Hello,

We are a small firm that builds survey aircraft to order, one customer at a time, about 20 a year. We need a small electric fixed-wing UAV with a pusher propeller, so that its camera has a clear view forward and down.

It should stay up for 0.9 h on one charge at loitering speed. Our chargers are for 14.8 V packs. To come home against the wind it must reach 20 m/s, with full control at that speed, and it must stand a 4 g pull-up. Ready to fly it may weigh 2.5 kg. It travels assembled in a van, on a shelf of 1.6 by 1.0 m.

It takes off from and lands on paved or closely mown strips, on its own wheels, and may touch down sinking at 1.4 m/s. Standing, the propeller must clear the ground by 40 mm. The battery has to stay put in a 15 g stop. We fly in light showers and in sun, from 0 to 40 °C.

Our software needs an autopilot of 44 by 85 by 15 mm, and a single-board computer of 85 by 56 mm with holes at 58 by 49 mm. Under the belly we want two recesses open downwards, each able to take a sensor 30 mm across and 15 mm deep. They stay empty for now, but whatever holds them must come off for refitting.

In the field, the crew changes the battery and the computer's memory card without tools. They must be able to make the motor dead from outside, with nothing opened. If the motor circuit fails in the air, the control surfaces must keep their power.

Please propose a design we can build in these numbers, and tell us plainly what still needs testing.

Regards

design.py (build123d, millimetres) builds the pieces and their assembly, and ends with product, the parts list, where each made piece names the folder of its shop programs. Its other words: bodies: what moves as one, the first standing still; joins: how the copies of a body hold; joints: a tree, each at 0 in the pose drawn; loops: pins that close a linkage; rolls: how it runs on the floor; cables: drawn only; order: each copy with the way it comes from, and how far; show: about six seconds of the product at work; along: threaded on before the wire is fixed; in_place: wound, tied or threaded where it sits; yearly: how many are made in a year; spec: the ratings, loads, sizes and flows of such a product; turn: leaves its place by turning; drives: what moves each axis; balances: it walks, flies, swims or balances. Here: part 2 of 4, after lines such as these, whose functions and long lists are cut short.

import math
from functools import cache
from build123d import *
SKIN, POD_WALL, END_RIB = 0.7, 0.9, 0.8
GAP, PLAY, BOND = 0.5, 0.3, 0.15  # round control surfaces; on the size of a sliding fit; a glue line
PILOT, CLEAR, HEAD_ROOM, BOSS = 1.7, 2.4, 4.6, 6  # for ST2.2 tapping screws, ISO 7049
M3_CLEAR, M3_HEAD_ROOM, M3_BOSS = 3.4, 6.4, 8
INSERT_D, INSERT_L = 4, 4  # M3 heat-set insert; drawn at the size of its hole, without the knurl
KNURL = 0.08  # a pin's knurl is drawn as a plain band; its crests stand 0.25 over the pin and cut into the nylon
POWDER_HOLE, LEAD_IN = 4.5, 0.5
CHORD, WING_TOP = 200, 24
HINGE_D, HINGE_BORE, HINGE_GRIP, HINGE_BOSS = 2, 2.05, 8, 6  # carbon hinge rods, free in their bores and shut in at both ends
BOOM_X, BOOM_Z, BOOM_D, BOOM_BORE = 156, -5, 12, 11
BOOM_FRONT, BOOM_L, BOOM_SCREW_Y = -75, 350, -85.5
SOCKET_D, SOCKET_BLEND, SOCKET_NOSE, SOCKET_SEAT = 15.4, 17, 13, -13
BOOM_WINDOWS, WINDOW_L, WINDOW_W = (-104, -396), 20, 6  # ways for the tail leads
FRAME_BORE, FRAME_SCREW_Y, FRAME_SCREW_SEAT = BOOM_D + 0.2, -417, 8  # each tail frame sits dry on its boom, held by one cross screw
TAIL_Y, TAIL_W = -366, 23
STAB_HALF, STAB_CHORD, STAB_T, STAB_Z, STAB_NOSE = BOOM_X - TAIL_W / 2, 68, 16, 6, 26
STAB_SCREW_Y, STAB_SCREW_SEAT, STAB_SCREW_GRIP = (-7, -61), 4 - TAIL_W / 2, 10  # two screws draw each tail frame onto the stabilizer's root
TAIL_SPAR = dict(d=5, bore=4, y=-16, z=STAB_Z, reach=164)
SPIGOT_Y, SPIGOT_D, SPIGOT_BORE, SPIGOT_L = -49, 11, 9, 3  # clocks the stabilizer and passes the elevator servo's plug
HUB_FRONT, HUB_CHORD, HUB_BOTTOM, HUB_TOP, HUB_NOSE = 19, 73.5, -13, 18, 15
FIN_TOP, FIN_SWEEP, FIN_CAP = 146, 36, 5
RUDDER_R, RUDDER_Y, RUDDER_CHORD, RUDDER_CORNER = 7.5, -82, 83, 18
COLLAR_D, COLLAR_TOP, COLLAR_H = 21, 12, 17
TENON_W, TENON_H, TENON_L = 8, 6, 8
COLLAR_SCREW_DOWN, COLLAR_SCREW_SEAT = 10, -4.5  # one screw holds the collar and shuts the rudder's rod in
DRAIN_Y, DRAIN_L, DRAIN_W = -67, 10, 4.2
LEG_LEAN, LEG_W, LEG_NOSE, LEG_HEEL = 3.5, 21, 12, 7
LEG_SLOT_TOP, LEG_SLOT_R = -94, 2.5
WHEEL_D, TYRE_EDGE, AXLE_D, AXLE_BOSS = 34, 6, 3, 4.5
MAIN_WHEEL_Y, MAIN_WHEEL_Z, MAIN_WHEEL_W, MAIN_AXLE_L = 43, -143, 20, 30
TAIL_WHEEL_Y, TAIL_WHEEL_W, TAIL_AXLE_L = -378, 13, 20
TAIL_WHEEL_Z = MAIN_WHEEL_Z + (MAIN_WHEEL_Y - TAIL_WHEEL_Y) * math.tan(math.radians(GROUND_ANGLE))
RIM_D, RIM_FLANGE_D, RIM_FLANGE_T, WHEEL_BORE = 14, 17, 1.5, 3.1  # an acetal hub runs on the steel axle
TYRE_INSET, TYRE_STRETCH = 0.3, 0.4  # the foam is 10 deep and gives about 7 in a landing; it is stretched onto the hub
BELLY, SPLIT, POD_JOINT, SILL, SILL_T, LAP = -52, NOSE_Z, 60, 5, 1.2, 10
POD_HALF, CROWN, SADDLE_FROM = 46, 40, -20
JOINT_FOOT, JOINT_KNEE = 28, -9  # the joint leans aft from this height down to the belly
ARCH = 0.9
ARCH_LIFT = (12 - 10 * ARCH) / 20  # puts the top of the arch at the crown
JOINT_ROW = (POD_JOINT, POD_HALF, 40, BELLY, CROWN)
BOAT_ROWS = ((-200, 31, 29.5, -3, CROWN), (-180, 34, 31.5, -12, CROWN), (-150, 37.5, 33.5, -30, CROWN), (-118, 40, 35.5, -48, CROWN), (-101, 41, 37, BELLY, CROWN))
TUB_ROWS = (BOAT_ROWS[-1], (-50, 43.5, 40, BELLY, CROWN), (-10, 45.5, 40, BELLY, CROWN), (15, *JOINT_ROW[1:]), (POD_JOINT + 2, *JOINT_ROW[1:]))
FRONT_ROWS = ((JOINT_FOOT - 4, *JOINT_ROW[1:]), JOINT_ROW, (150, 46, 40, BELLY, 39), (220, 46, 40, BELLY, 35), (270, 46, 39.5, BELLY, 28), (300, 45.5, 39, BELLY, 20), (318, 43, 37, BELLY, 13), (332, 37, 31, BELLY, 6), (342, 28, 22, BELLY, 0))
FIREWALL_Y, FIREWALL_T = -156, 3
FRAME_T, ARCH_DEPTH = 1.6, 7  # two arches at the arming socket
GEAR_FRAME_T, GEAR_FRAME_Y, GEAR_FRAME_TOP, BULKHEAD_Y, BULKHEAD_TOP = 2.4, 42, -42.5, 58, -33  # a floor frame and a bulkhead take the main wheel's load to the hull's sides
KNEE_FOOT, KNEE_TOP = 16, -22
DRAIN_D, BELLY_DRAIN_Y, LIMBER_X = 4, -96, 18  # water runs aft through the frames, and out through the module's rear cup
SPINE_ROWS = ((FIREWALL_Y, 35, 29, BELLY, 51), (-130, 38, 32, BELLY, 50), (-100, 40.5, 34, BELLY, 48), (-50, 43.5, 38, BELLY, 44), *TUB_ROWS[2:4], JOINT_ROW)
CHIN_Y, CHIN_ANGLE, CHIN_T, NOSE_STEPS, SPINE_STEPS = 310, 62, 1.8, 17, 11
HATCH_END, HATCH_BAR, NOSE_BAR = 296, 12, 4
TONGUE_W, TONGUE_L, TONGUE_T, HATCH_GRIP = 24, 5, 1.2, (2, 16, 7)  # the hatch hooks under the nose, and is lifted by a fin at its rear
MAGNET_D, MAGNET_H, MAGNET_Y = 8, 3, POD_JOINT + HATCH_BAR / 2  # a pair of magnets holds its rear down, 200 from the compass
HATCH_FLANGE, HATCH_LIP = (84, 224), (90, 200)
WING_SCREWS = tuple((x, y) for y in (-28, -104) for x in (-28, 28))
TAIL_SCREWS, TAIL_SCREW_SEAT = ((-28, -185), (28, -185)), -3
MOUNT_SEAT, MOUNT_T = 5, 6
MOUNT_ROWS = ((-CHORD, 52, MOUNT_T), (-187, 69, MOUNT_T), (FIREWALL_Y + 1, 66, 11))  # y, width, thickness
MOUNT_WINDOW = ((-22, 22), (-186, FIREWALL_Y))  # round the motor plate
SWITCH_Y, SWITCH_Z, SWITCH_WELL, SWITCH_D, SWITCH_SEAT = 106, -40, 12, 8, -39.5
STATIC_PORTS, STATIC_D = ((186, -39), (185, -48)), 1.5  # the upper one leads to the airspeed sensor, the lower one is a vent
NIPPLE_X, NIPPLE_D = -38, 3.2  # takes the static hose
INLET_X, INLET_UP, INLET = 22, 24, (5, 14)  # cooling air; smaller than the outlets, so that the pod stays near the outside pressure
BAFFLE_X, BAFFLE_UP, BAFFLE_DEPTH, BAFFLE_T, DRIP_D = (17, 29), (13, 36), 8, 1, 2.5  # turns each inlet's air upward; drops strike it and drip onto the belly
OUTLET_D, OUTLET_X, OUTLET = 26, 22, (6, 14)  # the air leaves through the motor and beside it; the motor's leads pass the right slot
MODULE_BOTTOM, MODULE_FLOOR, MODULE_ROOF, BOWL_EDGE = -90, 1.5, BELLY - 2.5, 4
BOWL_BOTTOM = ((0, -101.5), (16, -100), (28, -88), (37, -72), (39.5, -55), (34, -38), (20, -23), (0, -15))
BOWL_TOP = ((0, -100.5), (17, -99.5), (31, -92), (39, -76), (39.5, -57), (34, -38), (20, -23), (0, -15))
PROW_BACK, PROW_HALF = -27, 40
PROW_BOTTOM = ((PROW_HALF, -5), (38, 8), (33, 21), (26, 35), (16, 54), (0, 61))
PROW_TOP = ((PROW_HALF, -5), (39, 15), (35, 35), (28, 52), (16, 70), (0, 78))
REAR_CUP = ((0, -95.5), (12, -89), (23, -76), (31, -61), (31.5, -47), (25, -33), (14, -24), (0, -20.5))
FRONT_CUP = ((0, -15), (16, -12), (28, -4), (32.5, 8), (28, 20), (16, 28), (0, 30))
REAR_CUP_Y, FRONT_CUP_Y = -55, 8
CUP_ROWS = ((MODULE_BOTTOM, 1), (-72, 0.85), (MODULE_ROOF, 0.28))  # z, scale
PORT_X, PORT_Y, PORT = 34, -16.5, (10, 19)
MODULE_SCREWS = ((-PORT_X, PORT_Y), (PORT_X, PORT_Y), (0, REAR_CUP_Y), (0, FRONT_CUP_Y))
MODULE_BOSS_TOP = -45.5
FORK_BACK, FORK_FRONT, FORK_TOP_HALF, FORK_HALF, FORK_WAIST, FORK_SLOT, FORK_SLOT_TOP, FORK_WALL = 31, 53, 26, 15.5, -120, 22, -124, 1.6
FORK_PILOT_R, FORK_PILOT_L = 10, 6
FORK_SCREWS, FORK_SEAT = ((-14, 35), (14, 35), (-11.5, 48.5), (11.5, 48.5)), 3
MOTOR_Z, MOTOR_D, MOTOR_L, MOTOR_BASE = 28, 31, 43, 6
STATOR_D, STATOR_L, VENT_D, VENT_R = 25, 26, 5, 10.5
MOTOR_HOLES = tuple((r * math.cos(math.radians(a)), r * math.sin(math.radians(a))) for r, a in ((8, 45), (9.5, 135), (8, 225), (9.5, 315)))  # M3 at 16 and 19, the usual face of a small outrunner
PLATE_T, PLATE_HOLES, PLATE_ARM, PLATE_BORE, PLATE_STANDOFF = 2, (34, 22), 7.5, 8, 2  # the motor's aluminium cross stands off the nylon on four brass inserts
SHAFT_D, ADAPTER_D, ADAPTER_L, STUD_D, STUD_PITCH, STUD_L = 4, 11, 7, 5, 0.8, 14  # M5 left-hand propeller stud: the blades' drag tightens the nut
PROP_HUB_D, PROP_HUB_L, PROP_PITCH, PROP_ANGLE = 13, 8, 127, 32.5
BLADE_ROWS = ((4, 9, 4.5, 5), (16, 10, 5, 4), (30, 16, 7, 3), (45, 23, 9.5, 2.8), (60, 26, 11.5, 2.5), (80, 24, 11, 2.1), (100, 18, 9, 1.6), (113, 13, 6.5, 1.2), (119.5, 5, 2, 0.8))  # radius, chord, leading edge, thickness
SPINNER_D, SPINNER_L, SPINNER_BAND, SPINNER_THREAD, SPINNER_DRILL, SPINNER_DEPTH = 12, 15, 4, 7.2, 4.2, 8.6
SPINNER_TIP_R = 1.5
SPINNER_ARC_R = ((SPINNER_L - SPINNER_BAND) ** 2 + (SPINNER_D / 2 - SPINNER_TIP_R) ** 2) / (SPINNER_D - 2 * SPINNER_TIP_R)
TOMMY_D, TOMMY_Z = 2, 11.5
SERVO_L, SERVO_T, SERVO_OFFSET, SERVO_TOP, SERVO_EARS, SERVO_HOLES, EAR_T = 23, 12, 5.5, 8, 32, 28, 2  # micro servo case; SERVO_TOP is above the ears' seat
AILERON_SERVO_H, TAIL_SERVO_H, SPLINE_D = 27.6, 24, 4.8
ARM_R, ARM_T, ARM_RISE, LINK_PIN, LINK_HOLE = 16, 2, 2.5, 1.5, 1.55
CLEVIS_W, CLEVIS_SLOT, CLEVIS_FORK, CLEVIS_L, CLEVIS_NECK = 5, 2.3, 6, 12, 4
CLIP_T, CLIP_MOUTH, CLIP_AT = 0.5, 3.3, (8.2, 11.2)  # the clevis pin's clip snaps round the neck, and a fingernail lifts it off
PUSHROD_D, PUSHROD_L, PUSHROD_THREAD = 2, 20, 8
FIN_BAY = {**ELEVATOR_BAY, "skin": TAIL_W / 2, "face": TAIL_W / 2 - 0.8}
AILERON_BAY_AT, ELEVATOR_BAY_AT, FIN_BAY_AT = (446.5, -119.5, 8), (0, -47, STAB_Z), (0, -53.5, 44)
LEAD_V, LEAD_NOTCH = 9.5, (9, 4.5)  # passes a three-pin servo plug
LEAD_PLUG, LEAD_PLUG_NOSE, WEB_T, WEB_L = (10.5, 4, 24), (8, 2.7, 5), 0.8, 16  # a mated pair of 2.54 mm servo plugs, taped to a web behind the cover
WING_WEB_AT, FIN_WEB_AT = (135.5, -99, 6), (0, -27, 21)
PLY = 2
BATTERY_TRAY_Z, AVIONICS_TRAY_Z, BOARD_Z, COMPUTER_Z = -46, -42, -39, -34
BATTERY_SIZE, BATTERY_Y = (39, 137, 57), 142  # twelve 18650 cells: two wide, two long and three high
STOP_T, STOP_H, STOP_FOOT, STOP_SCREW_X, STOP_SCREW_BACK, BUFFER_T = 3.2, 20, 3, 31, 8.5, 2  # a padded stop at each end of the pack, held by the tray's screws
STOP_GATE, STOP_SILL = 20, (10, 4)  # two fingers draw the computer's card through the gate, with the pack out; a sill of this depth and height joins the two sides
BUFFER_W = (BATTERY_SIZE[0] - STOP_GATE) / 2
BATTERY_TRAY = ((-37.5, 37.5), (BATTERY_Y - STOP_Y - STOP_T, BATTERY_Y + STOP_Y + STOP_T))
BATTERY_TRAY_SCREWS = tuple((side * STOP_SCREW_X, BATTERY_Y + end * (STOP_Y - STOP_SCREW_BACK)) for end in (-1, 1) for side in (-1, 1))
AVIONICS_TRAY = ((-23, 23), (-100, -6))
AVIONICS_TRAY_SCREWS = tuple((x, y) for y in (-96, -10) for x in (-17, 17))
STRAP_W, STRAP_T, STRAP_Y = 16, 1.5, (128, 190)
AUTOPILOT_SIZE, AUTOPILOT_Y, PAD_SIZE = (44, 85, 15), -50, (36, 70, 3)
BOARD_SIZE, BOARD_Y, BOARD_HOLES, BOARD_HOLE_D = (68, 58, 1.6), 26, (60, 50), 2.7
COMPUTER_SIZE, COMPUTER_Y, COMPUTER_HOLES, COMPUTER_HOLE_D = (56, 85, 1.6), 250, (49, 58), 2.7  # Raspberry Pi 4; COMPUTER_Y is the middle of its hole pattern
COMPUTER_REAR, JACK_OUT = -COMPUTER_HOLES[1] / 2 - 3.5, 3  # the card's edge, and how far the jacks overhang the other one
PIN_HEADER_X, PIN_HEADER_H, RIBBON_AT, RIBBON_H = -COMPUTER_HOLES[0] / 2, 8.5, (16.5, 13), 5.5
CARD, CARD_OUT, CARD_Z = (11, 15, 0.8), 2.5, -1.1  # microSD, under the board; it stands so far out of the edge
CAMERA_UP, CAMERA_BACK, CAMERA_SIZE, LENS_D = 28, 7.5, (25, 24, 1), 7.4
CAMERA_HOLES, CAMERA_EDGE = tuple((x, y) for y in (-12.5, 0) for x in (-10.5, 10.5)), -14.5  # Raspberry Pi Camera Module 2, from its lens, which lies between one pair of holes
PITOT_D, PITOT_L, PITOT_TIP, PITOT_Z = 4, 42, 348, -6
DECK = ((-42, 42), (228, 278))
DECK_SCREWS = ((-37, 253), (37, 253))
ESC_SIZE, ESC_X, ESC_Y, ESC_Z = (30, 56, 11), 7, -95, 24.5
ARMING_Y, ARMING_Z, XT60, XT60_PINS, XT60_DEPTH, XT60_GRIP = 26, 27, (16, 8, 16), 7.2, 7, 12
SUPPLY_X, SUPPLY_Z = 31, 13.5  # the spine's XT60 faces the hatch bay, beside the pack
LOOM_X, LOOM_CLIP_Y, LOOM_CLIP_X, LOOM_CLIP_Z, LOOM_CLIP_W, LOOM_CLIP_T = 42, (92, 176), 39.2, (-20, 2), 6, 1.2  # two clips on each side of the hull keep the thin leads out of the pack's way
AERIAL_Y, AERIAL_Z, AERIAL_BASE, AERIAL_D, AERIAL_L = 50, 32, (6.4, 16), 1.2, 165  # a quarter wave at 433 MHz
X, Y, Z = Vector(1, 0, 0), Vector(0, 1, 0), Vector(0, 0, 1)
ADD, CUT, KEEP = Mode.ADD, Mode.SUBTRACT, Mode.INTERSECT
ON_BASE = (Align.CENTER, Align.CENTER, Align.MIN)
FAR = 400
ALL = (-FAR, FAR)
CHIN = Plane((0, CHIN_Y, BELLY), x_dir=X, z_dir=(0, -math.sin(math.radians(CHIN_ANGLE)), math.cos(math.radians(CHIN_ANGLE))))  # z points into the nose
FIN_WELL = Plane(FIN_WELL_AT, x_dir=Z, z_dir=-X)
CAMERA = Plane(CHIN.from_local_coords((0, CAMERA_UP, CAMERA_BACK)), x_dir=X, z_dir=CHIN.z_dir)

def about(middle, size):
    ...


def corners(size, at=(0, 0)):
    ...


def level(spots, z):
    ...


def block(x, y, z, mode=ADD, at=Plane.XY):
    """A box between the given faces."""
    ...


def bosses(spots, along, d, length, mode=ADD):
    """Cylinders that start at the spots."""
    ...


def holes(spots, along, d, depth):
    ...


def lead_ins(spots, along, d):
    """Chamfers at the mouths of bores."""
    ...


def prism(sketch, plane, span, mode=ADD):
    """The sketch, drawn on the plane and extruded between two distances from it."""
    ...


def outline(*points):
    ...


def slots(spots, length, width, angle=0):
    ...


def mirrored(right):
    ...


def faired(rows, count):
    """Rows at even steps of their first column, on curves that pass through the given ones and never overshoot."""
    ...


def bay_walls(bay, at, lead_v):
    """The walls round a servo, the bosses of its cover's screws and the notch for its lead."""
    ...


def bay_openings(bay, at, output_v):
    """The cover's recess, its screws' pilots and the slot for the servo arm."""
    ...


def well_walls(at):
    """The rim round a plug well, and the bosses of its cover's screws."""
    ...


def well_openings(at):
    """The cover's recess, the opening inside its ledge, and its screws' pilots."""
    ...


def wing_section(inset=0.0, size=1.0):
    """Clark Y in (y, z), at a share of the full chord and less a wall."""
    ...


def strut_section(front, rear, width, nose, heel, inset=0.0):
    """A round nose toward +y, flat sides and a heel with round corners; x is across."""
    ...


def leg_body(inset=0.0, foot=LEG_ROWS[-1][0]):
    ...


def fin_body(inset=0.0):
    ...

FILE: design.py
@cache
def make_tail_frame_right():
    """Fin, boom socket and wheel leg in one; origin above the boom's axis, at the stabilizer's leading edge."""
    bay = Plane(FIN_BAY_AT, x_dir=-Z, z_dir=-X)
    boom_end, axle = BOOM_FRONT - BOOM_L - TAIL_Y, (TAIL_WHEEL_Y - TAIL_Y, TAIL_WHEEL_Z)
    cross, ties = (FRAME_SCREW_Y - TAIL_Y, BOOM_Z), [(STAB_SCREW_SEAT, y, STAB_Z) for y in STAB_SCREW_Y]
    with BuildPart(mode=Mode.PRIVATE) as frame:
        block(ALL, ALL, about(100, SKIN + 0.1))
        holes([(0, -50, 99)], Z, 14, 2)
        bosses([(0, boom_end - 1.5, BOOM_Z)], Y, SOCKET_D - 0.6, HUB_FRONT - boom_end + 5)
        block(about(0, BOOM_D - 2), (boom_end - 1, HUB_FRONT), (HUB_BOTTOM, BOOM_Z))
        bosses([(-TAIL_W / 2, TAIL_SPAR["y"], STAB_Z)], X, TAIL_SPAR["d"] + 2.4, TAIL_W)
        block((-TAIL_W, SPIGOT_L - TAIL_W / 2), (SPIGOT_Y - SPIGOT_D / 2 - 3, TAIL_SPAR["y"]), about(STAB_Z, STAB_T - 2))  # the stabilizer's seat
        bosses([(-TAIL_W / 2, *spot) for spot in (cross, *((y, STAB_Z) for y in STAB_SCREW_Y))], X, HEAD_ROOM + 3, TAIL_W)
        block(about(0, TENON_W + 2.4), (-HUB_CHORD, TENON_L - HUB_CHORD), (COLLAR_TOP - COLLAR_SCREW_DOWN - BOSS / 2, COLLAR_TOP + 1.2))
        bay_walls(FIN_BAY, bay, -LEAD_V)
        block((-FIN_BAY["u"] - 5, -FIN_BAY["u"] / 2), (-FIN_BAY["v"] - 5, -LEAD_V), about(0, LEAD_NOTCH[1] + 2), CUT, bay)  # the servo's plug drops from this corner to the well
        well_walls(FIN_WELL)
        block((-TAIL_W, LEAD_PLUG[0] / 2), about(FIN_WEB_AT[1], WEB_T), about(FIN_WEB_AT[2], WEB_L))
    with BuildPart(mode=Mode.PRIVATE) as room:
        add(fin_body(SKIN + 0.05))
        add(frame.part, mode=CUT)
    with BuildPart(mode=Mode.PRIVATE) as cap:
        prism(strut_section(-FIN_SWEEP - 0.3, RUDDER_Y - RUDDER_R, TAIL_W - 0.4, HUB_NOSE, TAIL_W / 2 - 2), Plane.XY, (FIN_TOP, FIN_TOP + FIN_CAP))
        fillet(cap.edges().group_by(Axis.Z)[-1], FIN_CAP - 2)
    with BuildPart() as tail:
        add(leg_body())
        for side in (-1, 1):  # the fork's cheeks taper to the axle
            prism(outline((axle[0] + side * 3, axle[1] - AXLE_BOSS), (axle[0] + side * 3, -FAR), (side * FAR, -FAR), (side * FAR, LEG_SLOT_TOP), (axle[0] + (side * 17 - 6.5), LEG_SLOT_TOP - 2)), Plane.YZ, ALL, CUT)
        block(ALL, ALL, (-FAR, axle[1] - AXLE_BOSS + 0.3), CUT)
        with BuildSketch(Plane.XZ), Locations((-LEG_LEAN, LEG_SLOT_TOP - WHEEL_D / 2)):
            RectangleRounded(TAIL_WHEEL_W + 2 * PLAY, WHEEL_D, LEG_SLOT_R)
        extrude(amount=FAR, both=True, mode=CUT)
        add(fin_body())
        add(cap.part)
        bosses([(0, HUB_FRONT - HUB_NOSE, BOOM_Z)], Y, SOCKET_D - 0.6, HUB_NOSE + 2)
        add(room.part, mode=CUT)
        add(leg_body(POD_WALL, LEG_SLOT_TOP + 2), mode=CUT)
        holes([(0, boom_end, BOOM_Z)], Y, FRAME_BORE, FAR)
        lead_ins([(0, HUB_FRONT + 2, BOOM_Z)], -Y, FRAME_BORE)
        holes([(FRAME_SCREW_SEAT, *cross), *ties], X, HEAD_ROOM, TAIL_W)
        holes([(0, *cross)], X, CLEAR, TAIL_W)
        holes([(0, *cross)], -X, PILOT, TAIL_W)
        holes(ties, -X, CLEAR, TAIL_W)
        prism(slots([(0, BOOM_WINDOWS[1] - TAIL_Y - 2)], WINDOW_L + 4, WINDOW_W + 1, 90), Plane.XY, (BOOM_Z, 3), CUT)
        holes([(-TAIL_W, TAIL_SPAR["y"], STAB_Z)], X, TAIL_SPAR["d"] + PLAY, TAIL_W + TAIL_SPAR["reach"] - BOOM_X + GAP)
        lead_ins([(-TAIL_W / 2, TAIL_SPAR["y"], STAB_Z)], X, TAIL_SPAR["d"] + PLAY)
        holes([(-TAIL_W, SPIGOT_Y, STAB_Z)], X, SPIGOT_D + PLAY, TAIL_W / 2 + SPIGOT_L + GAP)
        block(about(0, TENON_W + PLAY), (-HUB_CHORD - 1, TENON_L - HUB_CHORD + GAP), (COLLAR_TOP - TENON_H - BOND, COLLAR_TOP + BOND), CUT)
        prism(slots([(0, DRAIN_Y)], DRAIN_L, DRAIN_W), Plane.XY, (HUB_BOTTOM - 1, HUB_BOTTOM + 3), CUT)
        holes([(-LEG_LEAN, axle[0] - 6, LEG_SLOT_TOP - 1)], Z, POWDER_HOLE + 1.5, 5)
        holes([(-TAIL_W, *axle)], X, AXLE_D, 2 * TAIL_W)
        holes([(0, RUDDER_Y, FIN_TOP)], Z, HINGE_BORE + PLAY, FIN_CAP - END_RIB)
        holes([(0, -HUB_CHORD, COLLAR_TOP - COLLAR_SCREW_DOWN)], Y, PILOT, TENON_L + 1)
        bay_openings(FIN_BAY, bay, -SERVO_OFFSET)
        well_openings(FIN_WELL)
    return tail.part


def make_tail_frame_left():
    return mirrored(make_tail_frame_right())


def make_rudder_collar():
    """The rudder's lower bearing; origin on the hinge line, in its top face."""
    flat = -HUB_CHORD - RUDDER_Y
    with BuildPart() as collar:
        with BuildSketch(Plane.XZ):
            with BuildLine():
                Polyline((0, -COLLAR_H), (0, 0), (COLLAR_D / 2 - 1.5, 0))
                Spline((COLLAR_D / 2 - 1.5, 0), (COLLAR_D / 2, -6), (COLLAR_D / 2 - 2.5, 3.5 - COLLAR_H), (2, -COLLAR_H))
                Line((2, -COLLAR_H), (0, -COLLAR_H))
            make_face()
        revolve(axis=Axis.Z)
        block(ALL, (flat, FAR), ALL, CUT)
        block(about(0, TENON_W), (flat - 3, flat + TENON_L), (-TENON_H, 0))
        chamfer(collar.edges().group_by(Axis.Y)[-1].filter_by(Axis.Z), 0.6)
        holes([(0, 0, 0)], -Z, HINGE_BORE, COLLAR_H)
        holes([(0, COLLAR_SCREW_SEAT, -COLLAR_SCREW_DOWN)], Y, CLEAR, COLLAR_D)
        holes([(0, COLLAR_SCREW_SEAT, -COLLAR_SCREW_DOWN)], -Y, HEAD_ROOM, COLLAR_D)
    return collar.part


# ======================================================================== Pod

def pod_section(y, half, belly_half, belly, crown):
    """A flat belly, sides that bulge, and a full round back."""
    widest = 0.13 * belly - 0.8
    with BuildSketch(Plane.XZ.offset(-y)) as sketch:
        with BuildLine():
            Line((-belly_half, belly), (belly_half, belly))
            for side in (1, -1):
                Bezier((side * belly_half, belly), (side * half, (belly + widest) / 2), (side * half, widest))
            shoulder = widest + ARCH * (crown - widest)
            Bezier((half, widest), (half, shoulder), (half, crown + (crown - widest) * ARCH_LIFT), (-half, crown + (crown - widest) * ARCH_LIFT), (-half, shoulder), (-half, widest))
        make_face()
    return sketch.sketch


def inset_row(row, inset, slopes=(0, 0, 0, 0)):
    return (row[0], *(size + way * inset * math.hypot(1, slope) for size, way, slope in zip(row[1:], (-1, -0.85, 1, -1), slopes)))


@cache
def pod_body(rows, inset=0.0, count=7):
    rows = faired(rows, count)
    level_end = [(0, 0, 0, 0)]
    slopes = level_end + [[(q - p) / (b[0] - a[0]) for p, q in zip(a[1:], b[1:])] for a, b in zip(rows, rows[2:])] + level_end
    with BuildPart() as body:
        loft([pod_section(*inset_row(row, inset, slope)) for row, slope in zip(rows, slopes)])
    return body.part


def beyond_joint(side, shift=0.0):
    """Cuts away what lies ahead of the joint between tub and hull (1) or behind it (-1)."""
    lean = (POD_JOINT - JOINT_FOOT) / (JOINT_KNEE - BELLY)
    line = (JOINT_FOOT - 5 * lean + shift, BELLY - 5), (POD_JOINT + shift, JOINT_KNEE), (POD_JOINT + shift, FAR)
    prism(outline(*line, (side * FAR, FAR), (side * FAR, BELLY - 5)), Plane.YZ, ALL, CUT)


def floor_posts(spots, top, d=BOSS):
    bosses(level(spots, BELLY + POD_WALL / 2), Z, d, top - BELLY - POD_WALL / 2)


def pilots(spots, top, depth=5.2):
    holes(level(spots, top), -Z, PILOT, depth)


def insert_holes(spots, top, through):
    holes(level(spots, top), -Z, INSERT_D, INSERT_L)
    holes(level(spots, top), -Z, M3_CLEAR, through)


def make_pod_centre():
    """The tub under the wing, which rises to the trailing edge."""
    board = corners(BOARD_HOLES, (0, BOARD_Y))[:2]
    plan = [(half - SILL, y) for y, half, *_ in BOAT_ROWS[1:] + TUB_ROWS[1:]]
    with BuildPart(mode=Mode.PRIVATE) as room:
        add(pod_body(BOAT_ROWS, POD_WALL))
        add(pod_body(TUB_ROWS, POD_WALL))
        block(ALL, (-FAR, TAIL_SCREWS[0][1] - 2), ALL, CUT)
        block(ALL, (-FAR, POD_JOINT - LAP - GAP), (-SILL_T, 0), CUT)  # the sill ends short of the hull's lip
        prism(outline(*plan, *((-x, y) for x, y in reversed(plan))), Plane.XY, (-SILL_T - 1, 1))
        holes(level(TAIL_SCREWS, BELLY), Z, M3_BOSS, -BELLY)
        for x, y in WING_SCREWS:  # a bracket and a gusset under each wing screw
            side = math.copysign(1, x)
            block((x - side * M3_BOSS / 2, side * FAR), about(y, M3_BOSS), (-INSERT_L - 2, 0), CUT)
            prism(outline((x + side * 2.5, -1), (side * POD_HALF, -1), (side * POD_HALF, BELLY - 1), (side * (PORT_X - 1), BELLY - 1)), Plane.XZ, about(-y, 1.6), CUT)
    with BuildPart(mode=Mode.PRIVATE) as seat:  # flat under the wing, with a saddle round its nose
        prism(wing_section(-BOND), Plane.YZ, ALL)
        block(ALL, (-FAR, SADDLE_FROM), ALL, CUT)
        block(ALL, (-FAR, SADDLE_FROM), (0, FAR))
    with BuildPart() as tub:
        add(pod_body(BOAT_ROWS))
        add(pod_body(TUB_ROWS))
        add(room.part, mode=CUT)
        block(ALL, ALL, (SPLIT, FAR), CUT)
        add(seat.part, mode=CUT)
        beyond_joint(1)
        floor_posts(MODULE_SCREWS, MODULE_BOSS_TOP, M3_BOSS)
        floor_posts(AVIONICS_TRAY_SCREWS, AVIONICS_TRAY_Z)
        floor_posts(board, BOARD_Z)
        insert_holes(MODULE_SCREWS, MODULE_BOSS_TOP, 10)
        insert_holes(WING_SCREWS, 0, INSERT_L + 2)
        pilots(AVIONICS_TRAY_SCREWS, AVIONICS_TRAY_Z, 6)
        pilots(board, BOARD_Z, 6)
        holes(level(TAIL_SCREWS, TAIL_SCREW_SEAT), -Z, HEAD_ROOM, 20)
        holes(level(TAIL_SCREWS, 1), -Z, CLEAR, 20)
        holes([(0, BELLY_DRAIN_Y, BELLY - 1)], Z, DRAIN_D, 3)
    return tub.part


def make_pod_front():
    """The red hull with the nose; its lip is glued into the tub."""
    computer, opening = corners(COMPUTER_HOLES, (0, COMPUTER_Y)), POD_HALF - SILL - 1
    board = corners(BOARD_HOLES, (0, BOARD_Y))[2:]
    camera = [CAMERA.from_local_coords((x, y, 0)) for x, y in CAMERA_HOLES]
    with BuildPart(mode=Mode.PRIVATE) as baffles:
        for side in (-1, 1):
            block((side * (BAFFLE_X[0] - BAFFLE_T), side * (BAFFLE_X[1] + BAFFLE_T)), (BAFFLE_UP[0] - BAFFLE_T, BAFFLE_UP[1]), (0, BAFFLE_DEPTH + BAFFLE_T), at=CHIN)
            block([side * x for x in BAFFLE_X], BAFFLE_UP, (0, BAFFLE_DEPTH), CUT, CHIN)
            holes([CHIN.from_local_coords((side * INLET_X, BAFFLE_UP[0], CHIN_T + DRIP_D / 2 - 0.3))], -CHIN.y_dir, DRIP_D, BAFFLE_T)
    with BuildPart(mode=Mode.PRIVATE) as frames:
        block(ALL, about(GEAR_FRAME_Y, GEAR_FRAME_T), (BELLY, 0))
        block(about(0, BOARD_SIZE[0] + 2), ALL, (GEAR_FRAME_TOP, 0), CUT)
        block(ALL, about(BULKHEAD_Y, GEAR_FRAME_T), (BELLY, BULKHEAD_TOP))
        holes([(x, 0, BELLY + POD_WALL + 0.5) for x in about(0, 2 * LIMBER_X)], Y, DRAIN_D, POD_JOINT)
        for x, y in BATTERY_TRAY_SCREWS:  # a knee ties each post of the battery tray to the hull's side
            side, edge = math.copysign(1, x), BATTERY_TRAY[0][1] + GAP
            knee = (KNEE_FOOT, BELLY), (abs(x) - BOSS / 2, BATTERY_TRAY_Z - GAP), (edge, BATTERY_TRAY_Z - GAP), (edge, KNEE_TOP - 16), (POD_HALF, KNEE_TOP), (POD_HALF, BELLY)
            prism(outline(*((side * u, z) for u, z in knee)), Plane.XZ, about(-y, GEAR_FRAME_T))
        for x, y in computer:  # a web steadies each of the computer's posts
            block((x, math.copysign(POD_HALF, x)), about(y, SILL_T), (BELLY, COMPUTER_Z - 3))
        for side in (-1, 1):
            for y in LOOM_CLIP_Y:
                block((side * (LOOM_CLIP_X - LOOM_CLIP_T), side * POD_HALF), about(y, LOOM_CLIP_W), (LOOM_CLIP_Z[0] - LOOM_CLIP_T, LOOM_CLIP_Z[1]))
                block((side * LOOM_CLIP_X, side * POD_HALF), about(y, LOOM_CLIP_W), LOOM_CLIP_Z, CUT)
    with BuildPart(mode=Mode.PRIVATE) as room:
        add(pod_body(FRONT_ROWS, POD_WALL, NOSE_STEPS))
        split(bisect_by=CHIN.offset(CHIN_T), keep=Keep.TOP)
        block(ALL, (-FAR, HATCH_END + 2), (SPLIT - SILL_T, SPLIT + 1), CUT)
        block((-opening, opening), (POD_JOINT + HATCH_BAR, HATCH_END - NOSE_BAR), (0, SPLIT + 2))
        for x, y in DECK_SCREWS:
            block((x - math.copysign(BOSS / 2, x), math.copysign(FAR, x)), about(y, BOSS + 2), (SPLIT - 6, SPLIT), CUT)
        holes([(0, MAGNET_Y, SPLIT)], -Z, MAGNET_D + 3, MAGNET_H + 1)
        holes([(SWITCH_SEAT + 3, SWITCH_Y, SWITCH_Z)], -X, SWITCH_WELL + 2.4, 20)
        holes([(0, PITOT_TIP, PITOT_Z)], -Y, PITOT_D + 3, PITOT_L - 12)
        holes(camera, -CAMERA.z_dir, BOSS - 1, CAMERA_BACK)
        holes([(NIPPLE_X, *STATIC_PORTS[0])], -X, NIPPLE_D, 10)
        add(baffles.part, mode=CUT)
        add(frames.part, mode=CUT)
    with BuildPart(mode=Mode.PRIVATE) as lip:
        extrude(pod_section(*inset_row(JOINT_ROW, POD_WALL / 2)), POD_JOINT, dir=Y, both=True)
        beyond_joint(-1, BOND)
        extrude(pod_section(*inset_row(JOINT_ROW, POD_WALL + BOND)), POD_JOINT, dir=Y, both=True)
        extrude(pod_section(*inset_row(JOINT_ROW, 2 * POD_WALL + BOND)), POD_JOINT, dir=Y, both=True, mode=CUT)
        beyond_joint(-1, -LAP)
        beyond_joint(1, LAP / 2)
        block(ALL, ALL, (SPLIT, FAR), CUT)  # the lip runs up to the rim, where the nose's weight pulls hardest
    with BuildPart() as hull:
        add(pod_body(FRONT_ROWS, 0.0, NOSE_STEPS))
        split(bisect_by=CHIN, keep=Keep.TOP)
        add(room.part, mode=CUT)
        block(ALL, (-FAR, HATCH_END), (SPLIT, FAR), CUT)
        beyond_joint(-1)
        add(lip.part)
        floor_posts(board, BOARD_Z)
        pilots(board, BOARD_Z, 6)
        floor_posts(BATTERY_TRAY_SCREWS, BATTERY_TRAY_Z)
        floor_posts(computer, COMPUTER_Z)
        pilots(BATTERY_TRAY_SCREWS, BATTERY_TRAY_Z, 5.1)
        pilots(computer, COMPUTER_Z, 6)
        pilots(DECK_SCREWS, SPLIT, 6)
        holes([(0, MAGNET_Y, SPLIT)], -Z, MAGNET_D + PLAY, MAGNET_H)
        holes(camera, -CAMERA.z_dir, PILOT, 6.2)
        holes([CAMERA.origin], -CAMERA.z_dir, LENS_D + 1.6, CAMERA_BACK + 1)
        prism(slots([(x, INLET_UP) for x in about(0, 2 * INLET_X)], INLET[1], INLET[0], 90), CHIN, (-1, CHIN_T + 1), CUT)
        holes([(0, PITOT_TIP, PITOT_Z)], -Y, PITOT_D + PLAY, PITOT_L)
        holes([(SWITCH_SEAT, SWITCH_Y, SWITCH_Z)], -X, SWITCH_WELL, 20)
        holes([(SWITCH_SEAT + 4, SWITCH_Y, SWITCH_Z)], -X, SWITCH_D + PLAY, 20)
        holes([(-POD_HALF, y, z) for y, z in STATIC_PORTS], X, STATIC_D, POD_HALF + NIPPLE_X + 1)
    return hull.part


def make_hatch():
    opening = POD_HALF - SILL - 1 - PLAY
    with BuildPart(mode=Mode.PRIVATE) as tongue:  # it follows the nose's roof
        add(pod_body(FRONT_ROWS, POD_WALL / 2, NOSE_STEPS))
        block(ALL, (HATCH_END - 1, FAR), ALL, CUT)
        add(pod_body(FRONT_ROWS, POD_WALL + PLAY, NOSE_STEPS))
        block(about(0, TONGUE_W), about(HATCH_END, 2 * TONGUE_L), (SPLIT, FAR), KEEP)
        add(pod_body(FRONT_ROWS, POD_WALL + PLAY + TONGUE_T, NOSE_STEPS), mode=CUT)
    with BuildPart(mode=Mode.PRIVATE) as room:
        add(pod_body(FRONT_ROWS, SKIN + 0.1, NOSE_STEPS))
        for side in (-1, 1):
            block((side * (opening - 1), side * FAR), HATCH_FLANGE, (0, SPLIT + 1), CUT)
        holes([(0, MAGNET_Y, 0)], Z, MAGNET_D + 2.4, SPLIT + MAGNET_H + 1.2)
        block(about(0, FRAME_T), about(MAGNET_Y, MAGNET_D), ALL, CUT)
        block(about(0, MAGNET_D), about(MAGNET_Y, 1), ALL, CUT)
    with BuildPart() as hatch:
        add(pod_body(FRONT_ROWS, 0.0, NOSE_STEPS))
        add(room.part, mode=CUT)
        block(ALL, (POD_JOINT + GAP, HATCH_END - PLAY), (SPLIT, FAR), KEEP)
        add(tongue.part)
        prism(slots([(0, MAGNET_Y + HATCH_GRIP[1] / 2)], HATCH_GRIP[1], HATCH_GRIP[0], 90), Plane.XY, (CROWN - 2, CROWN + HATCH_GRIP[2]))
        for side in (-1, 1):
            block((side * (opening - 1), side * opening), HATCH_LIP, (SPLIT - 3, SPLIT + 0.5))
        holes([(0, MAGNET_Y, SPLIT)], Z, MAGNET_D + PLAY, MAGNET_H)
    return hatch.part


def make_motor_mount():
    """The plate at the trailing edge, the firewall, and the spine that leads the cooling air to it over the wing. It carries motor, controller and arming socket, and lifts off with them."""
    firewall = Plane((0, FIREWALL_Y, MOTOR_Z), x_dir=X, z_dir=-Y)
    inserts = [firewall.from_local_coords((x, y, PLATE_STANDOFF)) for x, y in corners(PLATE_HOLES)]
    supply_y = POD_JOINT - XT60[2], POD_JOINT
    with BuildPart(mode=Mode.PRIVATE) as room:
        add(pod_body(SPINE_ROWS, SKIN + 0.1, SPINE_STEPS))
        for y in about(ARMING_Y, XT60[1] + 2.4):
            block(ALL, about(y, FRAME_T), ALL, CUT)
            extrude(pod_section(y, *inset_row(JOINT_ROW, ARCH_DEPTH)[1:]), FRAME_T, dir=Y, both=True)
        block(ALL, (-FAR, FIREWALL_Y + FIREWALL_T), ALL, CUT)
        holes(level(WING_SCREWS, WING_TOP), Z, M3_HEAD_ROOM + 2, CROWN)
        block(about(0, XT60[0] + 3), about(ARMING_Y, XT60[1] + 3), (ARMING_Z + 3, FAR), CUT)
        block((SUPPLY_X - XT60[0] / 2 - 1.4, FAR), supply_y, about(SUPPLY_Z, XT60[1] + 2.8), CUT)  # the supply socket's sleeve
        block(about(SUPPLY_X - XT60[0] / 2 - 0.8, 1.2), supply_y, (SUPPLY_Z, FAR), CUT)
        for x in about(ESC_X, ESC_SIZE[0] - 10):  # pads for the controller's tape
            block(about(x, 4), about(ESC_Y, ESC_SIZE[1] - 16), (ESC_Z + ESC_SIZE[2], ESC_Z + ESC_SIZE[2] + 1), CUT)
            block(about(x, 1), about(ESC_Y, ESC_SIZE[1] - 16), (ESC_Z + ESC_SIZE[2], FAR), CUT)
        holes([(0, AERIAL_Y, AERIAL_Z)], Z, AERIAL_BASE[0] + 3, CROWN)
    with BuildPart() as mount:
        add(pod_body(SPINE_ROWS, 0.0, SPINE_STEPS))
        add(room.part, mode=CUT)
        block(ALL, ALL, (-FAR, SPLIT), CUT)
        loft([Plane.XZ.offset(-y) * slots([(0, MOUNT_SEAT + thick / 2)], width, thick) for y, width, thick in MOUNT_ROWS], ruled=True)
        block(*MOUNT_WINDOW, ALL, CUT)
        prism(wing_section(-0.2), Plane.YZ, ALL, CUT)
        bosses(inserts, Y, M3_BOSS, PLATE_STANDOFF)
        holes(inserts, Y, INSERT_D, INSERT_L)
        holes(inserts, Y, M3_CLEAR, PLATE_STANDOFF + FIREWALL_T)
        holes([firewall.origin], Y, OUTLET_D, FIREWALL_T)
        prism(slots([(x, 0) for x in about(0, 2 * OUTLET_X)], OUTLET[1], OUTLET[0], 90), firewall, (-FIREWALL_T, 0), CUT)
        holes(level(WING_SCREWS, WING_TOP + 2), Z, M3_HEAD_ROOM, CROWN)
        holes(level(WING_SCREWS, WING_TOP - 1), Z, M3_CLEAR, 4)
        holes(level(TAIL_SCREWS, 0), Z, PILOT, 2 * (MOUNT_SEAT + MOUNT_T))
        block(about(0, XT60[0] + PLAY), about(ARMING_Y, XT60[1] + PLAY), (ARMING_Z, FAR), CUT)
        block(about(SUPPLY_X, XT60[0] + PLAY), supply_y, about(SUPPLY_Z, XT60[1] + PLAY), CUT)
        holes([(0, AERIAL_Y, AERIAL_Z)], Z, AERIAL_BASE[0] + PLAY, CROWN)
    return mount.part

def make_motor_plate():
    """A cross with the motor's holes and vents; the motor stands on its upper face."""
    with BuildPart() as plate:
        with BuildSketch() as sketch:
            Circle(MOTOR_D / 2)
            for side in (-1, 1):
                SlotCenterToCenter(math.hypot(*PLATE_HOLES), PLATE_ARM, rotation=side * math.degrees(math.atan2(PLATE_HOLES[1], PLATE_HOLES[0])))
            fillet([v for v in sketch.vertices() if abs(Vector(v).length - MOTOR_D / 2) < 0.01 and abs(v.Y) > 1], 1)
            Circle(PLATE_BORE / 2, mode=CUT)
            with Locations(*MOTOR_HOLES, *corners(PLATE_HOLES)):
                Circle(M3_CLEAR / 2, mode=CUT)
            with PolarLocations(VENT_R, 4):
                Circle(VENT_D / 2, mode=CUT)
        extrude(amount=PLATE_T)
    return plate.part


def closed_curve(half, centre_y, size=1.0, grow=0.0):
    """A smooth outline through a right half and its mirror image, scaled and grown about a point on the centre line."""
    centre = Vector(0, centre_y)
    rays = [Vector(x, y) - centre for x, y in (*((-x, y) for x, y in half[:0:-1]), *half)]
    with BuildSketch() as sketch:
        with BuildLine():
            points = [centre + ray * size + ray.normalized() * grow for ray in rays]
            heading = X * -(points[1] - points[0]).length
            add(Edge.make_spline(points, [heading, heading], parameters=list(range(len(points))), scale=False))
        make_face()
    return sketch.sketch


def prow_outline(half, inset=0.0):
    side = [(half[0][0] - inset, half[0][1]), *((x - inset * x / math.hypot(x, y) * 1.1, y - inset * y / math.hypot(x, y) * 1.1) for x, y in half[1:])]
    with BuildSketch() as sketch:
        with BuildLine():
            add(Edge.make_spline([Vector(*p) for p in (*side, *((-x, y) for x, y in side[-2::-1]))], parameters=list(range(2 * len(side) - 1))))
            Polyline((-side[0][0], side[0][1]), (-side[0][0], PROW_BACK + inset), (side[0][0], PROW_BACK + inset), side[0])
        make_face()
    return sketch.sketch


def module_body(inset=0.0):
    with BuildPart() as body:
        loft([Pos(0, 0, z) * closed_curve(half, REAR_CUP_Y, grow=-inset) for z, half in ((MODULE_BOTTOM, BOWL_BOTTOM), (BELLY, BOWL_TOP))])
        fillet(body.faces().sort_by(Axis.Z)[0].edges(), BOWL_EDGE + inset)
        loft([Pos(0, 0, z) * prow_outline(half, inset) for z, half in ((MODULE_BOTTOM, PROW_BOTTOM), (BELLY, PROW_TOP))])
    return body.part


def cups(grow=0.0):
    for half, y in ((REAR_CUP, REAR_CUP_Y), (FRONT_CUP, FRONT_CUP_Y)):
        loft([Pos(0, 0, z) * closed_curve(half, y, size, grow * (2 - size) ** 1.5) for z, size in CUP_ROWS], mode=CUT)


def make_module_housing():
    with BuildPart(mode=Mode.PRIVATE) as room:
        add(module_body(POD_WALL))
        cups(POD_WALL)
        block(ALL, ALL, (-FAR, MODULE_BOTTOM + MODULE_FLOOR), CUT)
        holes(level(MODULE_SCREWS[2:], MODULE_ROOF - 0.5), Z, 28, 5)
        for side in (-1, 1):
            block((side * (PORT_X - PORT[0] / 2 - POD_WALL), side * FAR), about(PORT_Y, PORT[1] + 2 * POD_WALL + 0.4), ALL, CUT)
        block(ALL, (FORK_BACK - 8, FAR), (-FAR, MODULE_BOTTOM + FORK_SEAT), CUT)
        block(ALL, about(GEAR_FRAME_Y, FRAME_T), ALL, CUT)  # two webs stand between the fork and the hull's frames
        block(about(0, POD_WALL), (GEAR_FRAME_Y, FAR), ALL, CUT)
    with BuildPart() as housing:
        add(module_body())
        with Locations(Plane((0, FORK_BACK, MODULE_BOTTOM), x_dir=-X, z_dir=Y)):  # the fork's pilot
            Cylinder(FORK_PILOT_R, FORK_PILOT_L, arc_size=180, rotation=(0, 0, 180), align=(None, None, Align.MIN))
        add(room.part, mode=CUT)
        cups()
        for x in about(0, 2 * PORT_X):
            block(about(x, PORT[0]), about(PORT_Y, PORT[1]), (MODULE_BOTTOM - 1, MODULE_ROOF), CUT)
        holes(level(MODULE_SCREWS, MODULE_ROOF - 1), Z, M3_CLEAR, 5)
        holes(level(FORK_SCREWS, MODULE_BOTTOM - 1), Z, M3_CLEAR, FORK_SEAT + 2)
        holes([(0, REAR_CUP[0][1] - 2.5, MODULE_BOTTOM + MODULE_FLOOR + DRAIN_D / 2 - 0.3)], Y, DRAIN_D, 8)
    return housing.part


def make_wheel_fork():
    axle, foot = (MAIN_WHEEL_Y, MAIN_WHEEL_Z), MAIN_WHEEL_Z - AXLE_BOSS - 1
    flank = ((FORK_TOP_HALF, MODULE_BOTTOM), (FORK_HALF, FORK_WAIST), (FORK_HALF, foot))
    with BuildPart() as fork:
        prism(outline(*flank, *((-x, z) for x, z in reversed(flank))), Plane.XZ, (-FORK_FRONT, -FORK_BACK))
        prism(outline((FORK_BACK, MODULE_BOTTOM), (FORK_BACK, FORK_SLOT_TOP - 8), (axle[0] - 4, foot), (axle[0] + 3, foot), (FORK_FRONT, FORK_SLOT_TOP), (FORK_FRONT, MODULE_BOTTOM)), Plane.YZ, ALL, KEEP)
        for side in (-1, 1):  # what stands out beyond the cheeks is a gusset at the back
            prism(outline((side * (FORK_TOP_HALF + 1), FORK_BACK + 3), (side * FORK_HALF, FORK_BACK + 9), (side * FORK_HALF, FAR), (side * FAR, FAR)), Plane.XY, ALL, CUT)
        block(about(0, FORK_SLOT), ALL, (-FAR, FORK_SLOT_TOP), CUT)
        prism(outline((FORK_BACK, MODULE_BOTTOM - FORK_PILOT_R - 2), (FORK_BACK + 5, FORK_SLOT_TOP), (FORK_BACK, FORK_SLOT_TOP)), Plane.YZ, about(0, FORK_SLOT + 3), CUT)
        inside = FORK_BACK + FORK_PILOT_L + FORK_WALL, FORK_FRONT - FORK_WALL
        block(about(0, 2 * FORK_SCREWS[-1][0] - M3_BOSS), inside, (FORK_WAIST, MODULE_BOTTOM), CUT)  # pockets
        block(about(0, 2 * (FORK_HALF - FORK_WALL)), inside, (FORK_WAIST - 2, MODULE_BOTTOM - 9), CUT)
        for side in (-1, 1):  # collars that keep the tyre off the cheeks
            bosses([(side * FORK_SLOT / 2, *axle)], X * -side, 2 * AXLE_D, (FORK_SLOT - MAIN_WHEEL_W - GAP) / 2)
        holes([(0, FORK_BACK, MODULE_BOTTOM)], Y, 2 * FORK_PILOT_R + PLAY, FORK_PILOT_L + BOND)
        holes([(-FORK_TOP_HALF, *axle)], X, AXLE_D + PLAY, 2 * FORK_TOP_HALF)  # the axle is glued in
        insert_holes(FORK_SCREWS, MODULE_BOTTOM, 8)
    return fork.part


def wheel(width):
    """A hub with two flanges for its tyre."""
    with BuildPart() as hub:
        Cylinder(RIM_D / 2, width)
        for side in (-1, 1):
            bosses([(0, 0, side * width / 2)], Z * -side, RIM_FLANGE_D, RIM_FLANGE_T)
        Hole(WHEEL_BORE / 2)
    return hub.part


def make_main_wheel():
    return wheel(MAIN_WHEEL_W)


def make_tail_wheel():
    return wheel(TAIL_WHEEL_W)


def make_spinner_nut():
    """M5 left-hand; origin in the face that clamps the propeller."""
    with BuildPart() as nut:
        with BuildSketch(Plane.XZ):
            with BuildLine():
                Polyline((SPINNER_TIP_R, SPINNER_L), (0, SPINNER_L), (0, 0), (SPINNER_D / 2, 0), (SPINNER_D / 2, SPINNER_BAND))
                RadiusArc((SPINNER_D / 2, SPINNER_BAND), (SPINNER_TIP_R, SPINNER_L), -SPINNER_ARC_R)
            make_face()
        revolve(axis=Axis.Z)
        holes([(0, 0, 0)], Z, STUD_D, SPINNER_THREAD)
        holes([(0, 0, 0)], Z, SPINNER_DRILL, SPINNER_DEPTH)
        with Locations((0, 0, SPINNER_DEPTH)):
            Cone(SPINNER_DRILL / 2, 0, SPINNER_DRILL / 2 / math.tan(math.radians(59)), align=ON_BASE, mode=CUT)
        holes([(-SPINNER_D, 0, TOMMY_Z)], X, TOMMY_D, 2 * SPINNER_D)
    return nut.part


# ======================================================================== Trays and board

def tray(plan, screws):
    with BuildSketch() as sketch:
        with Locations((sum(plan[0]) / 2, sum(plan[1]) / 2)):
            RectangleRounded(plan[0][1] - plan[0][0], plan[1][1] - plan[1][0], 3)
        with Locations(*screws):
            Circle(CLEAR / 2, mode=CUT)
    return sketch.sketch


def make_battery_tray():
    with BuildPart() as part:
        prism(tray(BATTERY_TRAY, BATTERY_TRAY_SCREWS), Plane.XY, (0, PLY))
        prism(slots([(x, y) for y in STRAP_Y for x in about(0, BATTERY_SIZE[0] + STRAP_T)], STRAP_W + 3, STRAP_T + 1, 90), Plane.XY, (0, PLY), CUT)
        prism(slots([(0, y) for y in (98, sum(STRAP_Y) / 2)], 30, 26), Plane.XY, (0, PLY), CUT)
        prism(slots([(BATTERY_TRAY[0][0], SWITCH_Y)], 21, 17), Plane.XY, (0, PLY), CUT)
    return part.part


def make_battery_stop():
    """A wall with a gate, on two feet with gussets; origin in the foot of the wall's face, and the pack lies toward -y."""
    inner, back = BATTERY_SIZE[0] / 2 + 1.5, -STOP_SCREW_BACK - BOSS / 2 - 1
    with BuildPart() as stop:
        block(about(0, 2 * inner), (0, STOP_T), (0, STOP_H))
        block(about(0, COMPUTER_HOLES[0] - BOSS - 4 * GAP), (0, STOP_SILL[0]), (0, STOP_SILL[1]))
        with BuildSketch(Plane.XZ), Locations((0, STOP_SILL[1] + STOP_H / 2)):
            RectangleRounded(STOP_GATE, STOP_H, 2)
        extrude(amount=-STOP_T, mode=CUT)
        for side in (-1, 1):
            block((side * inner, side * (STOP_SCREW_X + BOSS / 2 + 1)), (back, STOP_T), (0, STOP_FOOT))
            prism(outline((back, 0), (STOP_T, 0), (STOP_T, STOP_H), (-1, STOP_H), (back, STOP_FOOT)), Plane.YZ, sorted((side * inner, side * (inner + STOP_T))))
        holes([(x, -STOP_SCREW_BACK, 0) for x in about(0, 2 * STOP_SCREW_X)], Z, CLEAR, STOP_FOOT)
    return stop.part


def make_battery_buffer():
    with BuildPart() as buffer:
        with BuildSketch():
            RectangleRounded(BUFFER_W, STOP_H - 1, 2)
        extrude(amount=BUFFER_T)
    return buffer.part


def make_avionics_tray():
    with BuildPart() as part:
        prism(tray(AVIONICS_TRAY, AVIONICS_TRAY_SCREWS), Plane.XY, (0, PLY))
        prism(slots([(0, AUTOPILOT_Y)], 50, 16, 90), Plane.XY, (0, PLY), CUT)
    return part.part


def make_sensor_deck():
    with BuildPart() as part:
        prism(tray(DECK, DECK_SCREWS), Plane.XY, (0, PLY))
        prism(slots([(0, DECK[1][0] + 8)], 40, 8), Plane.XY, (0, PLY), CUT)
    return part.part


def make_autopilot_pad():
    with BuildPart() as pad:
        with BuildSketch():
            RectangleRounded(*PAD_SIZE[:2], 3)
        extrude(amount=PAD_SIZE[2])
    return pad.part


def make_regulator_board():
    with BuildPart() as board:
        with BuildSketch():
            Rectangle(*BOARD_SIZE[:2])
            with Locations(*corners(BOARD_HOLES)):
                Circle(BOARD_HOLE_D / 2, mode=CUT)
        extrude(amount=BOARD_SIZE[2])
    return board.part


# ======================================================================== Bought parts

def tube(d, bore, length):
    """Along z, about its middle."""
    with BuildPart() as part:
        Cylinder(d / 2, length)
        chamfer(part.edges().filter_by(GeomType.CIRCLE), min(0.3, d / 8))
        if bore:
            Hole(bore / 2)
    return part.part


def spar(size):
    return tube(size["d"], size["bore"], 2 * size["reach"])


def make_boom():
    """Along -y from its front end, with the holes for its two screws and two windows for the leads."""
    with BuildPart() as boom:
        bosses([(0, 0, 0)], -Y, BOOM_D, BOOM_L)
        chamfer(boom.edges().filter_by(GeomType.CIRCLE), 0.3)
        holes([(0, 0, 0)], -Y, BOOM_BORE, BOOM_L)
        holes([(0, BOOM_SCREW_Y - BOOM_FRONT, -BOOM_D)], Z, CLEAR, 2 * BOOM_D)
        holes([(-BOOM_D, FRAME_SCREW_Y - BOOM_FRONT, 0)], X, CLEAR, 2 * BOOM_D)
        prism(slots([(0, y - BOOM_FRONT) for y in BOOM_WINDOWS], WINDOW_L, WINDOW_W, 90), Plane.XY, (0, BOOM_D), CUT)
    return boom.part


def pan_screw(d, length, head_d, head_h, point):
    with BuildPart() as screw:
        Cylinder(head_d / 2, head_h, align=ON_BASE)
        fillet(screw.edges().sort_by(Axis.Z)[-1], 0.45 * head_h)
        bosses([(0, 0, 0)], -Z, d, length - point[0])
        with Locations((0, 0, -length)):
            Cone(point[1] / 2, d / 2, point[0], align=ON_BASE)
        with Locations((0, 0, head_h)):
            for angle in (0, 90):
                Box(0.55 * head_d, 0.12 * head_d, head_h, rotation=(0, 0, angle), mode=CUT)
    return screw.part


@cache
def tapping_screw(length):
    return pan_screw(2.2, length, 4.2, 1.8, (1.8, 0.4))


@cache
def m3_screw(length):
    return pan_screw(3, length, 5.6, 2.4, (0.4, 2.3))


def ring(d, bore, span):
    with BuildPart() as part:
        bosses([(0, 0, span[0])], Z, d, span[1] - span[0])
        holes([(0, 0, span[0])], Z, bore, span[1] - span[0])
    return part.part


def knurled_pin(d, length, knurl):
    """Along z, about its middle; the knurled end is at +z and goes in last."""
    with BuildPart() as pin:
        Cylinder(d / 2, length)
        chamfer(pin.edges().sort_by(Axis.Z)[0], d / 10)
        bosses([(0, 0, length / 2)], -Z, d + KNURL, knurl)
    return pin.part


def tyre(width):
    """Foam rubber, as it sits between the flanges of a hub of that width."""
    with BuildPart() as foam:
        Cylinder(WHEEL_D / 2, width - 2 * TYRE_INSET)
        fillet(foam.edges().filter_by(GeomType.CIRCLE), TYRE_EDGE)
        Hole((RIM_D - TYRE_STRETCH) / 2)
        for side in (-1, 1):
            holes([(0, 0, side * width / 2)], Z * -side, RIM_FLANGE_D, RIM_FLANGE_T)
    return foam.part


def make_magnet():
    with BuildPart() as magnet:
        Cylinder(MAGNET_D / 2, MAGNET_H, align=ON_BASE)
        chamfer(magnet.edges().filter_by(GeomType.CIRCLE), 0.15)
    return magnet.part


def make_motor_stator():
    """Origin in the mounting face; z points aft, and the leads leave the base at +x."""
    with BuildPart() as stator:
        Cylinder(MOTOR_D / 2, MOTOR_BASE, align=ON_BASE)
        chamfer(stator.edges().sort_by(Axis.Z)[0], 1)
        with PolarLocations(VENT_R, 4):
            Hole(VENT_D / 2)
        bosses([(0, 0, 0)], Z, 10, MOTOR_L - 4)
        bosses([(0, 0, MOTOR_BASE + 4)], Z, STATOR_D, STATOR_L)
        with Locations((0, 0, MOTOR_BASE + 4 + STATOR_L / 2)), PolarLocations(STATOR_D / 2 - 2, 12):
            Box(5, 1.4, STATOR_L, mode=CUT)
        holes([(0, 0, 0)], Z, SHAFT_D + 0.06, MOTOR_L)
        holes([(0, 0, 0)], Z, 7.4, 2)
        holes(level(MOTOR_HOLES, 0), Z, 3, MOTOR_BASE)
    return stator.part


def make_motor_rotor():
    """Bell with its magnets, shaft, clip and propeller adapter."""
    with BuildPart() as rotor:
        bosses([(0, 0, MOTOR_BASE + GAP)], Z, MOTOR_D, MOTOR_L - MOTOR_BASE - GAP)
        chamfer(rotor.edges().sort_by(Axis.Z)[-1], 2)
        holes([(0, 0, 0)], Z, STATOR_D + 0.6, MOTOR_L - 3.9)
        with PolarLocations(VENT_R - 0.5, 6):
            Hole(VENT_D / 2)
        bosses([(0, 0, 0.5)], Z, SHAFT_D, MOTOR_L)
        bosses([(0, 0, 1.2)], Z, 6.8, 0.7)
        bosses([(0, 0, MOTOR_L)], Z, ADAPTER_D, ADAPTER_L)
        bosses([(0, 0, MOTOR_L + ADAPTER_L)], Z, STUD_D, STUD_L)
    return rotor.part


def blade_section(radius, chord, lead, thick):
    """The propeller's z points aft; it turns clockwise seen from there."""
    pitch = min(math.atan2(PROP_PITCH, 2 * math.pi * radius), math.radians(24))
    with BuildSketch(Plane((radius, 0, 0), x_dir=(0, -math.cos(pitch), -math.sin(pitch)), z_dir=X)) as sketch:
        with Locations((lead - chord / 2, 0)):
            Ellipse(chord / 2, thick / 2)
    return sketch.sketch


def make_propeller():
    with BuildPart() as propeller:
        Cylinder(PROP_HUB_D / 2, PROP_HUB_L)
        blade = loft([blade_section(*row) for row in BLADE_ROWS], mode=Mode.PRIVATE)
        with PolarLocations(0, 2):
            add(blade)
        Hole(STUD_D / 2 + 0.05)
    return propeller.part


def servo_case(height):
    """Origin between the ears, in their seat; the output is at +x."""
    with BuildPart() as case:
        block(about(0, SERVO_L), about(0, SERVO_T), (SERVO_TOP - height, SERVO_TOP - 3))
        fillet(case.edges().filter_by(Axis.Z), 1)
        block(about(0, SERVO_EARS), about(0, SERVO_T - 2.4), (0, EAR_T))
        bosses([(SERVO_OFFSET, 0, 0)], Z, SERVO_T - 0.6, SERVO_TOP)
        bosses([(-1, 0, 0)], Z, 6, SERVO_TOP - 0.5)
        holes([(SERVO_OFFSET, 0, SERVO_TOP)], -Z, SPLINE_D + 0.06, 6)
        holes([(x, 0, 0) for x in about(0, SERVO_HOLES)], Z, CLEAR, EAR_T)
    return case.part


def make_servo_output():
    """Splined shaft with its arm; origin in the top of the case."""
    with BuildPart() as output:
        bosses([(0, 0, -5.9)], Z, SPLINE_D, 7)
        bosses([(0, 0, 0.2)], Z, 7, ARM_RISE + ARM_T / 2 - 0.2)
        prism(outline((0, -3), (ARM_R, -2), (ARM_R, 2), (0, 3)), Plane.XY, about(ARM_RISE, ARM_T))
        bosses([(ARM_R, 0, ARM_RISE - ARM_T / 2)], Z, 4.2, ARM_T)
        holes([(ARM_R, 0, 0)], Z, LINK_HOLE, 5)
    return output.part


def make_clevis():
    """Origin on its pin, which lies along z; the M2 thread is toward +x."""
    with BuildPart() as clevis:
        block((-2.2, CLEVIS_FORK + 1.5), about(0, 4.2), about(0, CLEVIS_W))
        fillet(clevis.edges().filter_by(Axis.Z).group_by(Axis.X)[0], 1.8)
        bosses([(CLEVIS_FORK, 0, 0)], X, CLEVIS_NECK, CLEVIS_L - CLEVIS_FORK)
        block((-3, CLEVIS_FORK), ALL, about(0, CLEVIS_SLOT), CUT)
        holes([(CLEVIS_FORK, 0, 0)], X, PUSHROD_D, CLEVIS_L)
        holes([(0, 0, -CLEVIS_W)], Z, LINK_PIN, 2 * CLEVIS_W)
    return clevis.part


def make_clevis_pin():
    """A pin with an arm and a clip, lying as its clevis does; it goes in from +z."""
    with BuildPart() as pin:
        block((-LINK_PIN, CLIP_AT[1]), about(0, 2.4), (CLEVIS_W / 2, CLEVIS_W / 2 + CLIP_T + 0.2))
        block(CLIP_AT, about(0, 2.4), (0, CLEVIS_W / 2 + CLIP_T))
        bosses([(CLIP_AT[0], 0, 0)], X, CLEVIS_NECK + 2 * CLIP_T, CLIP_AT[1] - CLIP_AT[0])
        holes([(CLIP_AT[0], 0, 0)], X, CLEVIS_NECK, CLIP_AT[1] - CLIP_AT[0])
        block(CLIP_AT, about(0, CLIP_MOUTH), (-CLEVIS_W, 0), CUT)
        bosses([(0, 0, -CLEVIS_W / 2)], Z, LINK_PIN, CLEVIS_W)
    return pin.part


def make_jam_nut():
    """ISO 4032 M2."""
    with BuildPart() as nut:
        with BuildSketch():
            RegularPolygon(2, 6, major_radius=False)
            Circle(PUSHROD_D / 2, mode=CUT)
        extrude(amount=1.6)
    return nut.part


def unit(size, r=1.5):
    """A boxed or shrink-wrapped unit, standing on z = 0."""
    with BuildPart() as part:
        Box(*size, align=ON_BASE)
        fillet(part.edges().filter_by(Axis.Y), r)
    return part.part


def make_autopilot():
    with BuildPart() as autopilot:
        Box(*AUTOPILOT_SIZE, align=ON_BASE)
        fillet(autopilot.edges().filter_by(Axis.Z), 4)
        with Locations((0, 22, AUTOPILOT_SIZE[2])), GridLocations(12, 10, 3, 3):  # keyed sockets
            Box(10, 4.5, 6, mode=CUT)
    return autopilot.part


def make_computer():
    """Origin amid its four holes."""
    wide, long, thick = COMPUTER_SIZE
    front, mouth = COMPUTER_REAR + long, COMPUTER_REAR + 1.5
    with BuildPart() as computer:
        block(about(0, wide), (COMPUTER_REAR, front), (0, thick))
        fillet(computer.edges().filter_by(Axis.Z), 3)
        for x, size, deep, height in ((-18, 16, 21.5, 13.5), (1, 14.5, 17.5, 16), (19, 14.5, 17.5, 16)):  # network and USB jacks
            block(about(x, size), (front + JACK_OUT - deep, front + JACK_OUT), (thick, thick + height))
        block(about(PIN_HEADER_X, 5), about(0, 50.8), (thick, thick + PIN_HEADER_H))  # 40-pin header
        block(about(-4, 15), about(-3, 15), (thick, thick + 7))  # processor and its heat sink
        block(about(RIBBON_AT[0], 22), about(RIBBON_AT[1], 4), (thick, thick + RIBBON_H))  # camera socket
        block(about(0, CARD[0] + 1), (mouth, COMPUTER_REAR - CARD_OUT + CARD[1] + 0.5), (CARD_Z - 0.3, 0))  # microSD socket
        block(about(0, CARD[0]), (mouth, COMPUTER_REAR - CARD_OUT + CARD[1]), (CARD_Z + 0.02, CARD_Z + CARD[2] - 0.02), CUT)
        holes(level(corners(COMPUTER_HOLES), 0), Z, COMPUTER_HOLE_D, thick)
    return computer.part


def make_memory_card():
    """Origin under its outer end, which has a lip for the fingernail."""
    with BuildPart() as card:
        block(about(0, CARD[0]), (0, CARD[1]), (0, CARD[2]))
        fillet(card.edges().filter_by(Axis.Z), 0.8)
        block(about(0, CARD[0] - 2), (0, 1.8), (-0.2, 0))
    return card.part


def make_lead_plug():
    """Plug and socket, mated; along z about their middle, with the plug at +z."""
    end = LEAD_PLUG[2] / 2
    with BuildPart() as pair:
        block(about(0, LEAD_PLUG[0]), about(0, LEAD_PLUG[1]), (-end, end - LEAD_PLUG_NOSE[2]))
        block(about(0, LEAD_PLUG_NOSE[0]), about(0, LEAD_PLUG_NOSE[1]), (0, end))
    return pair.part
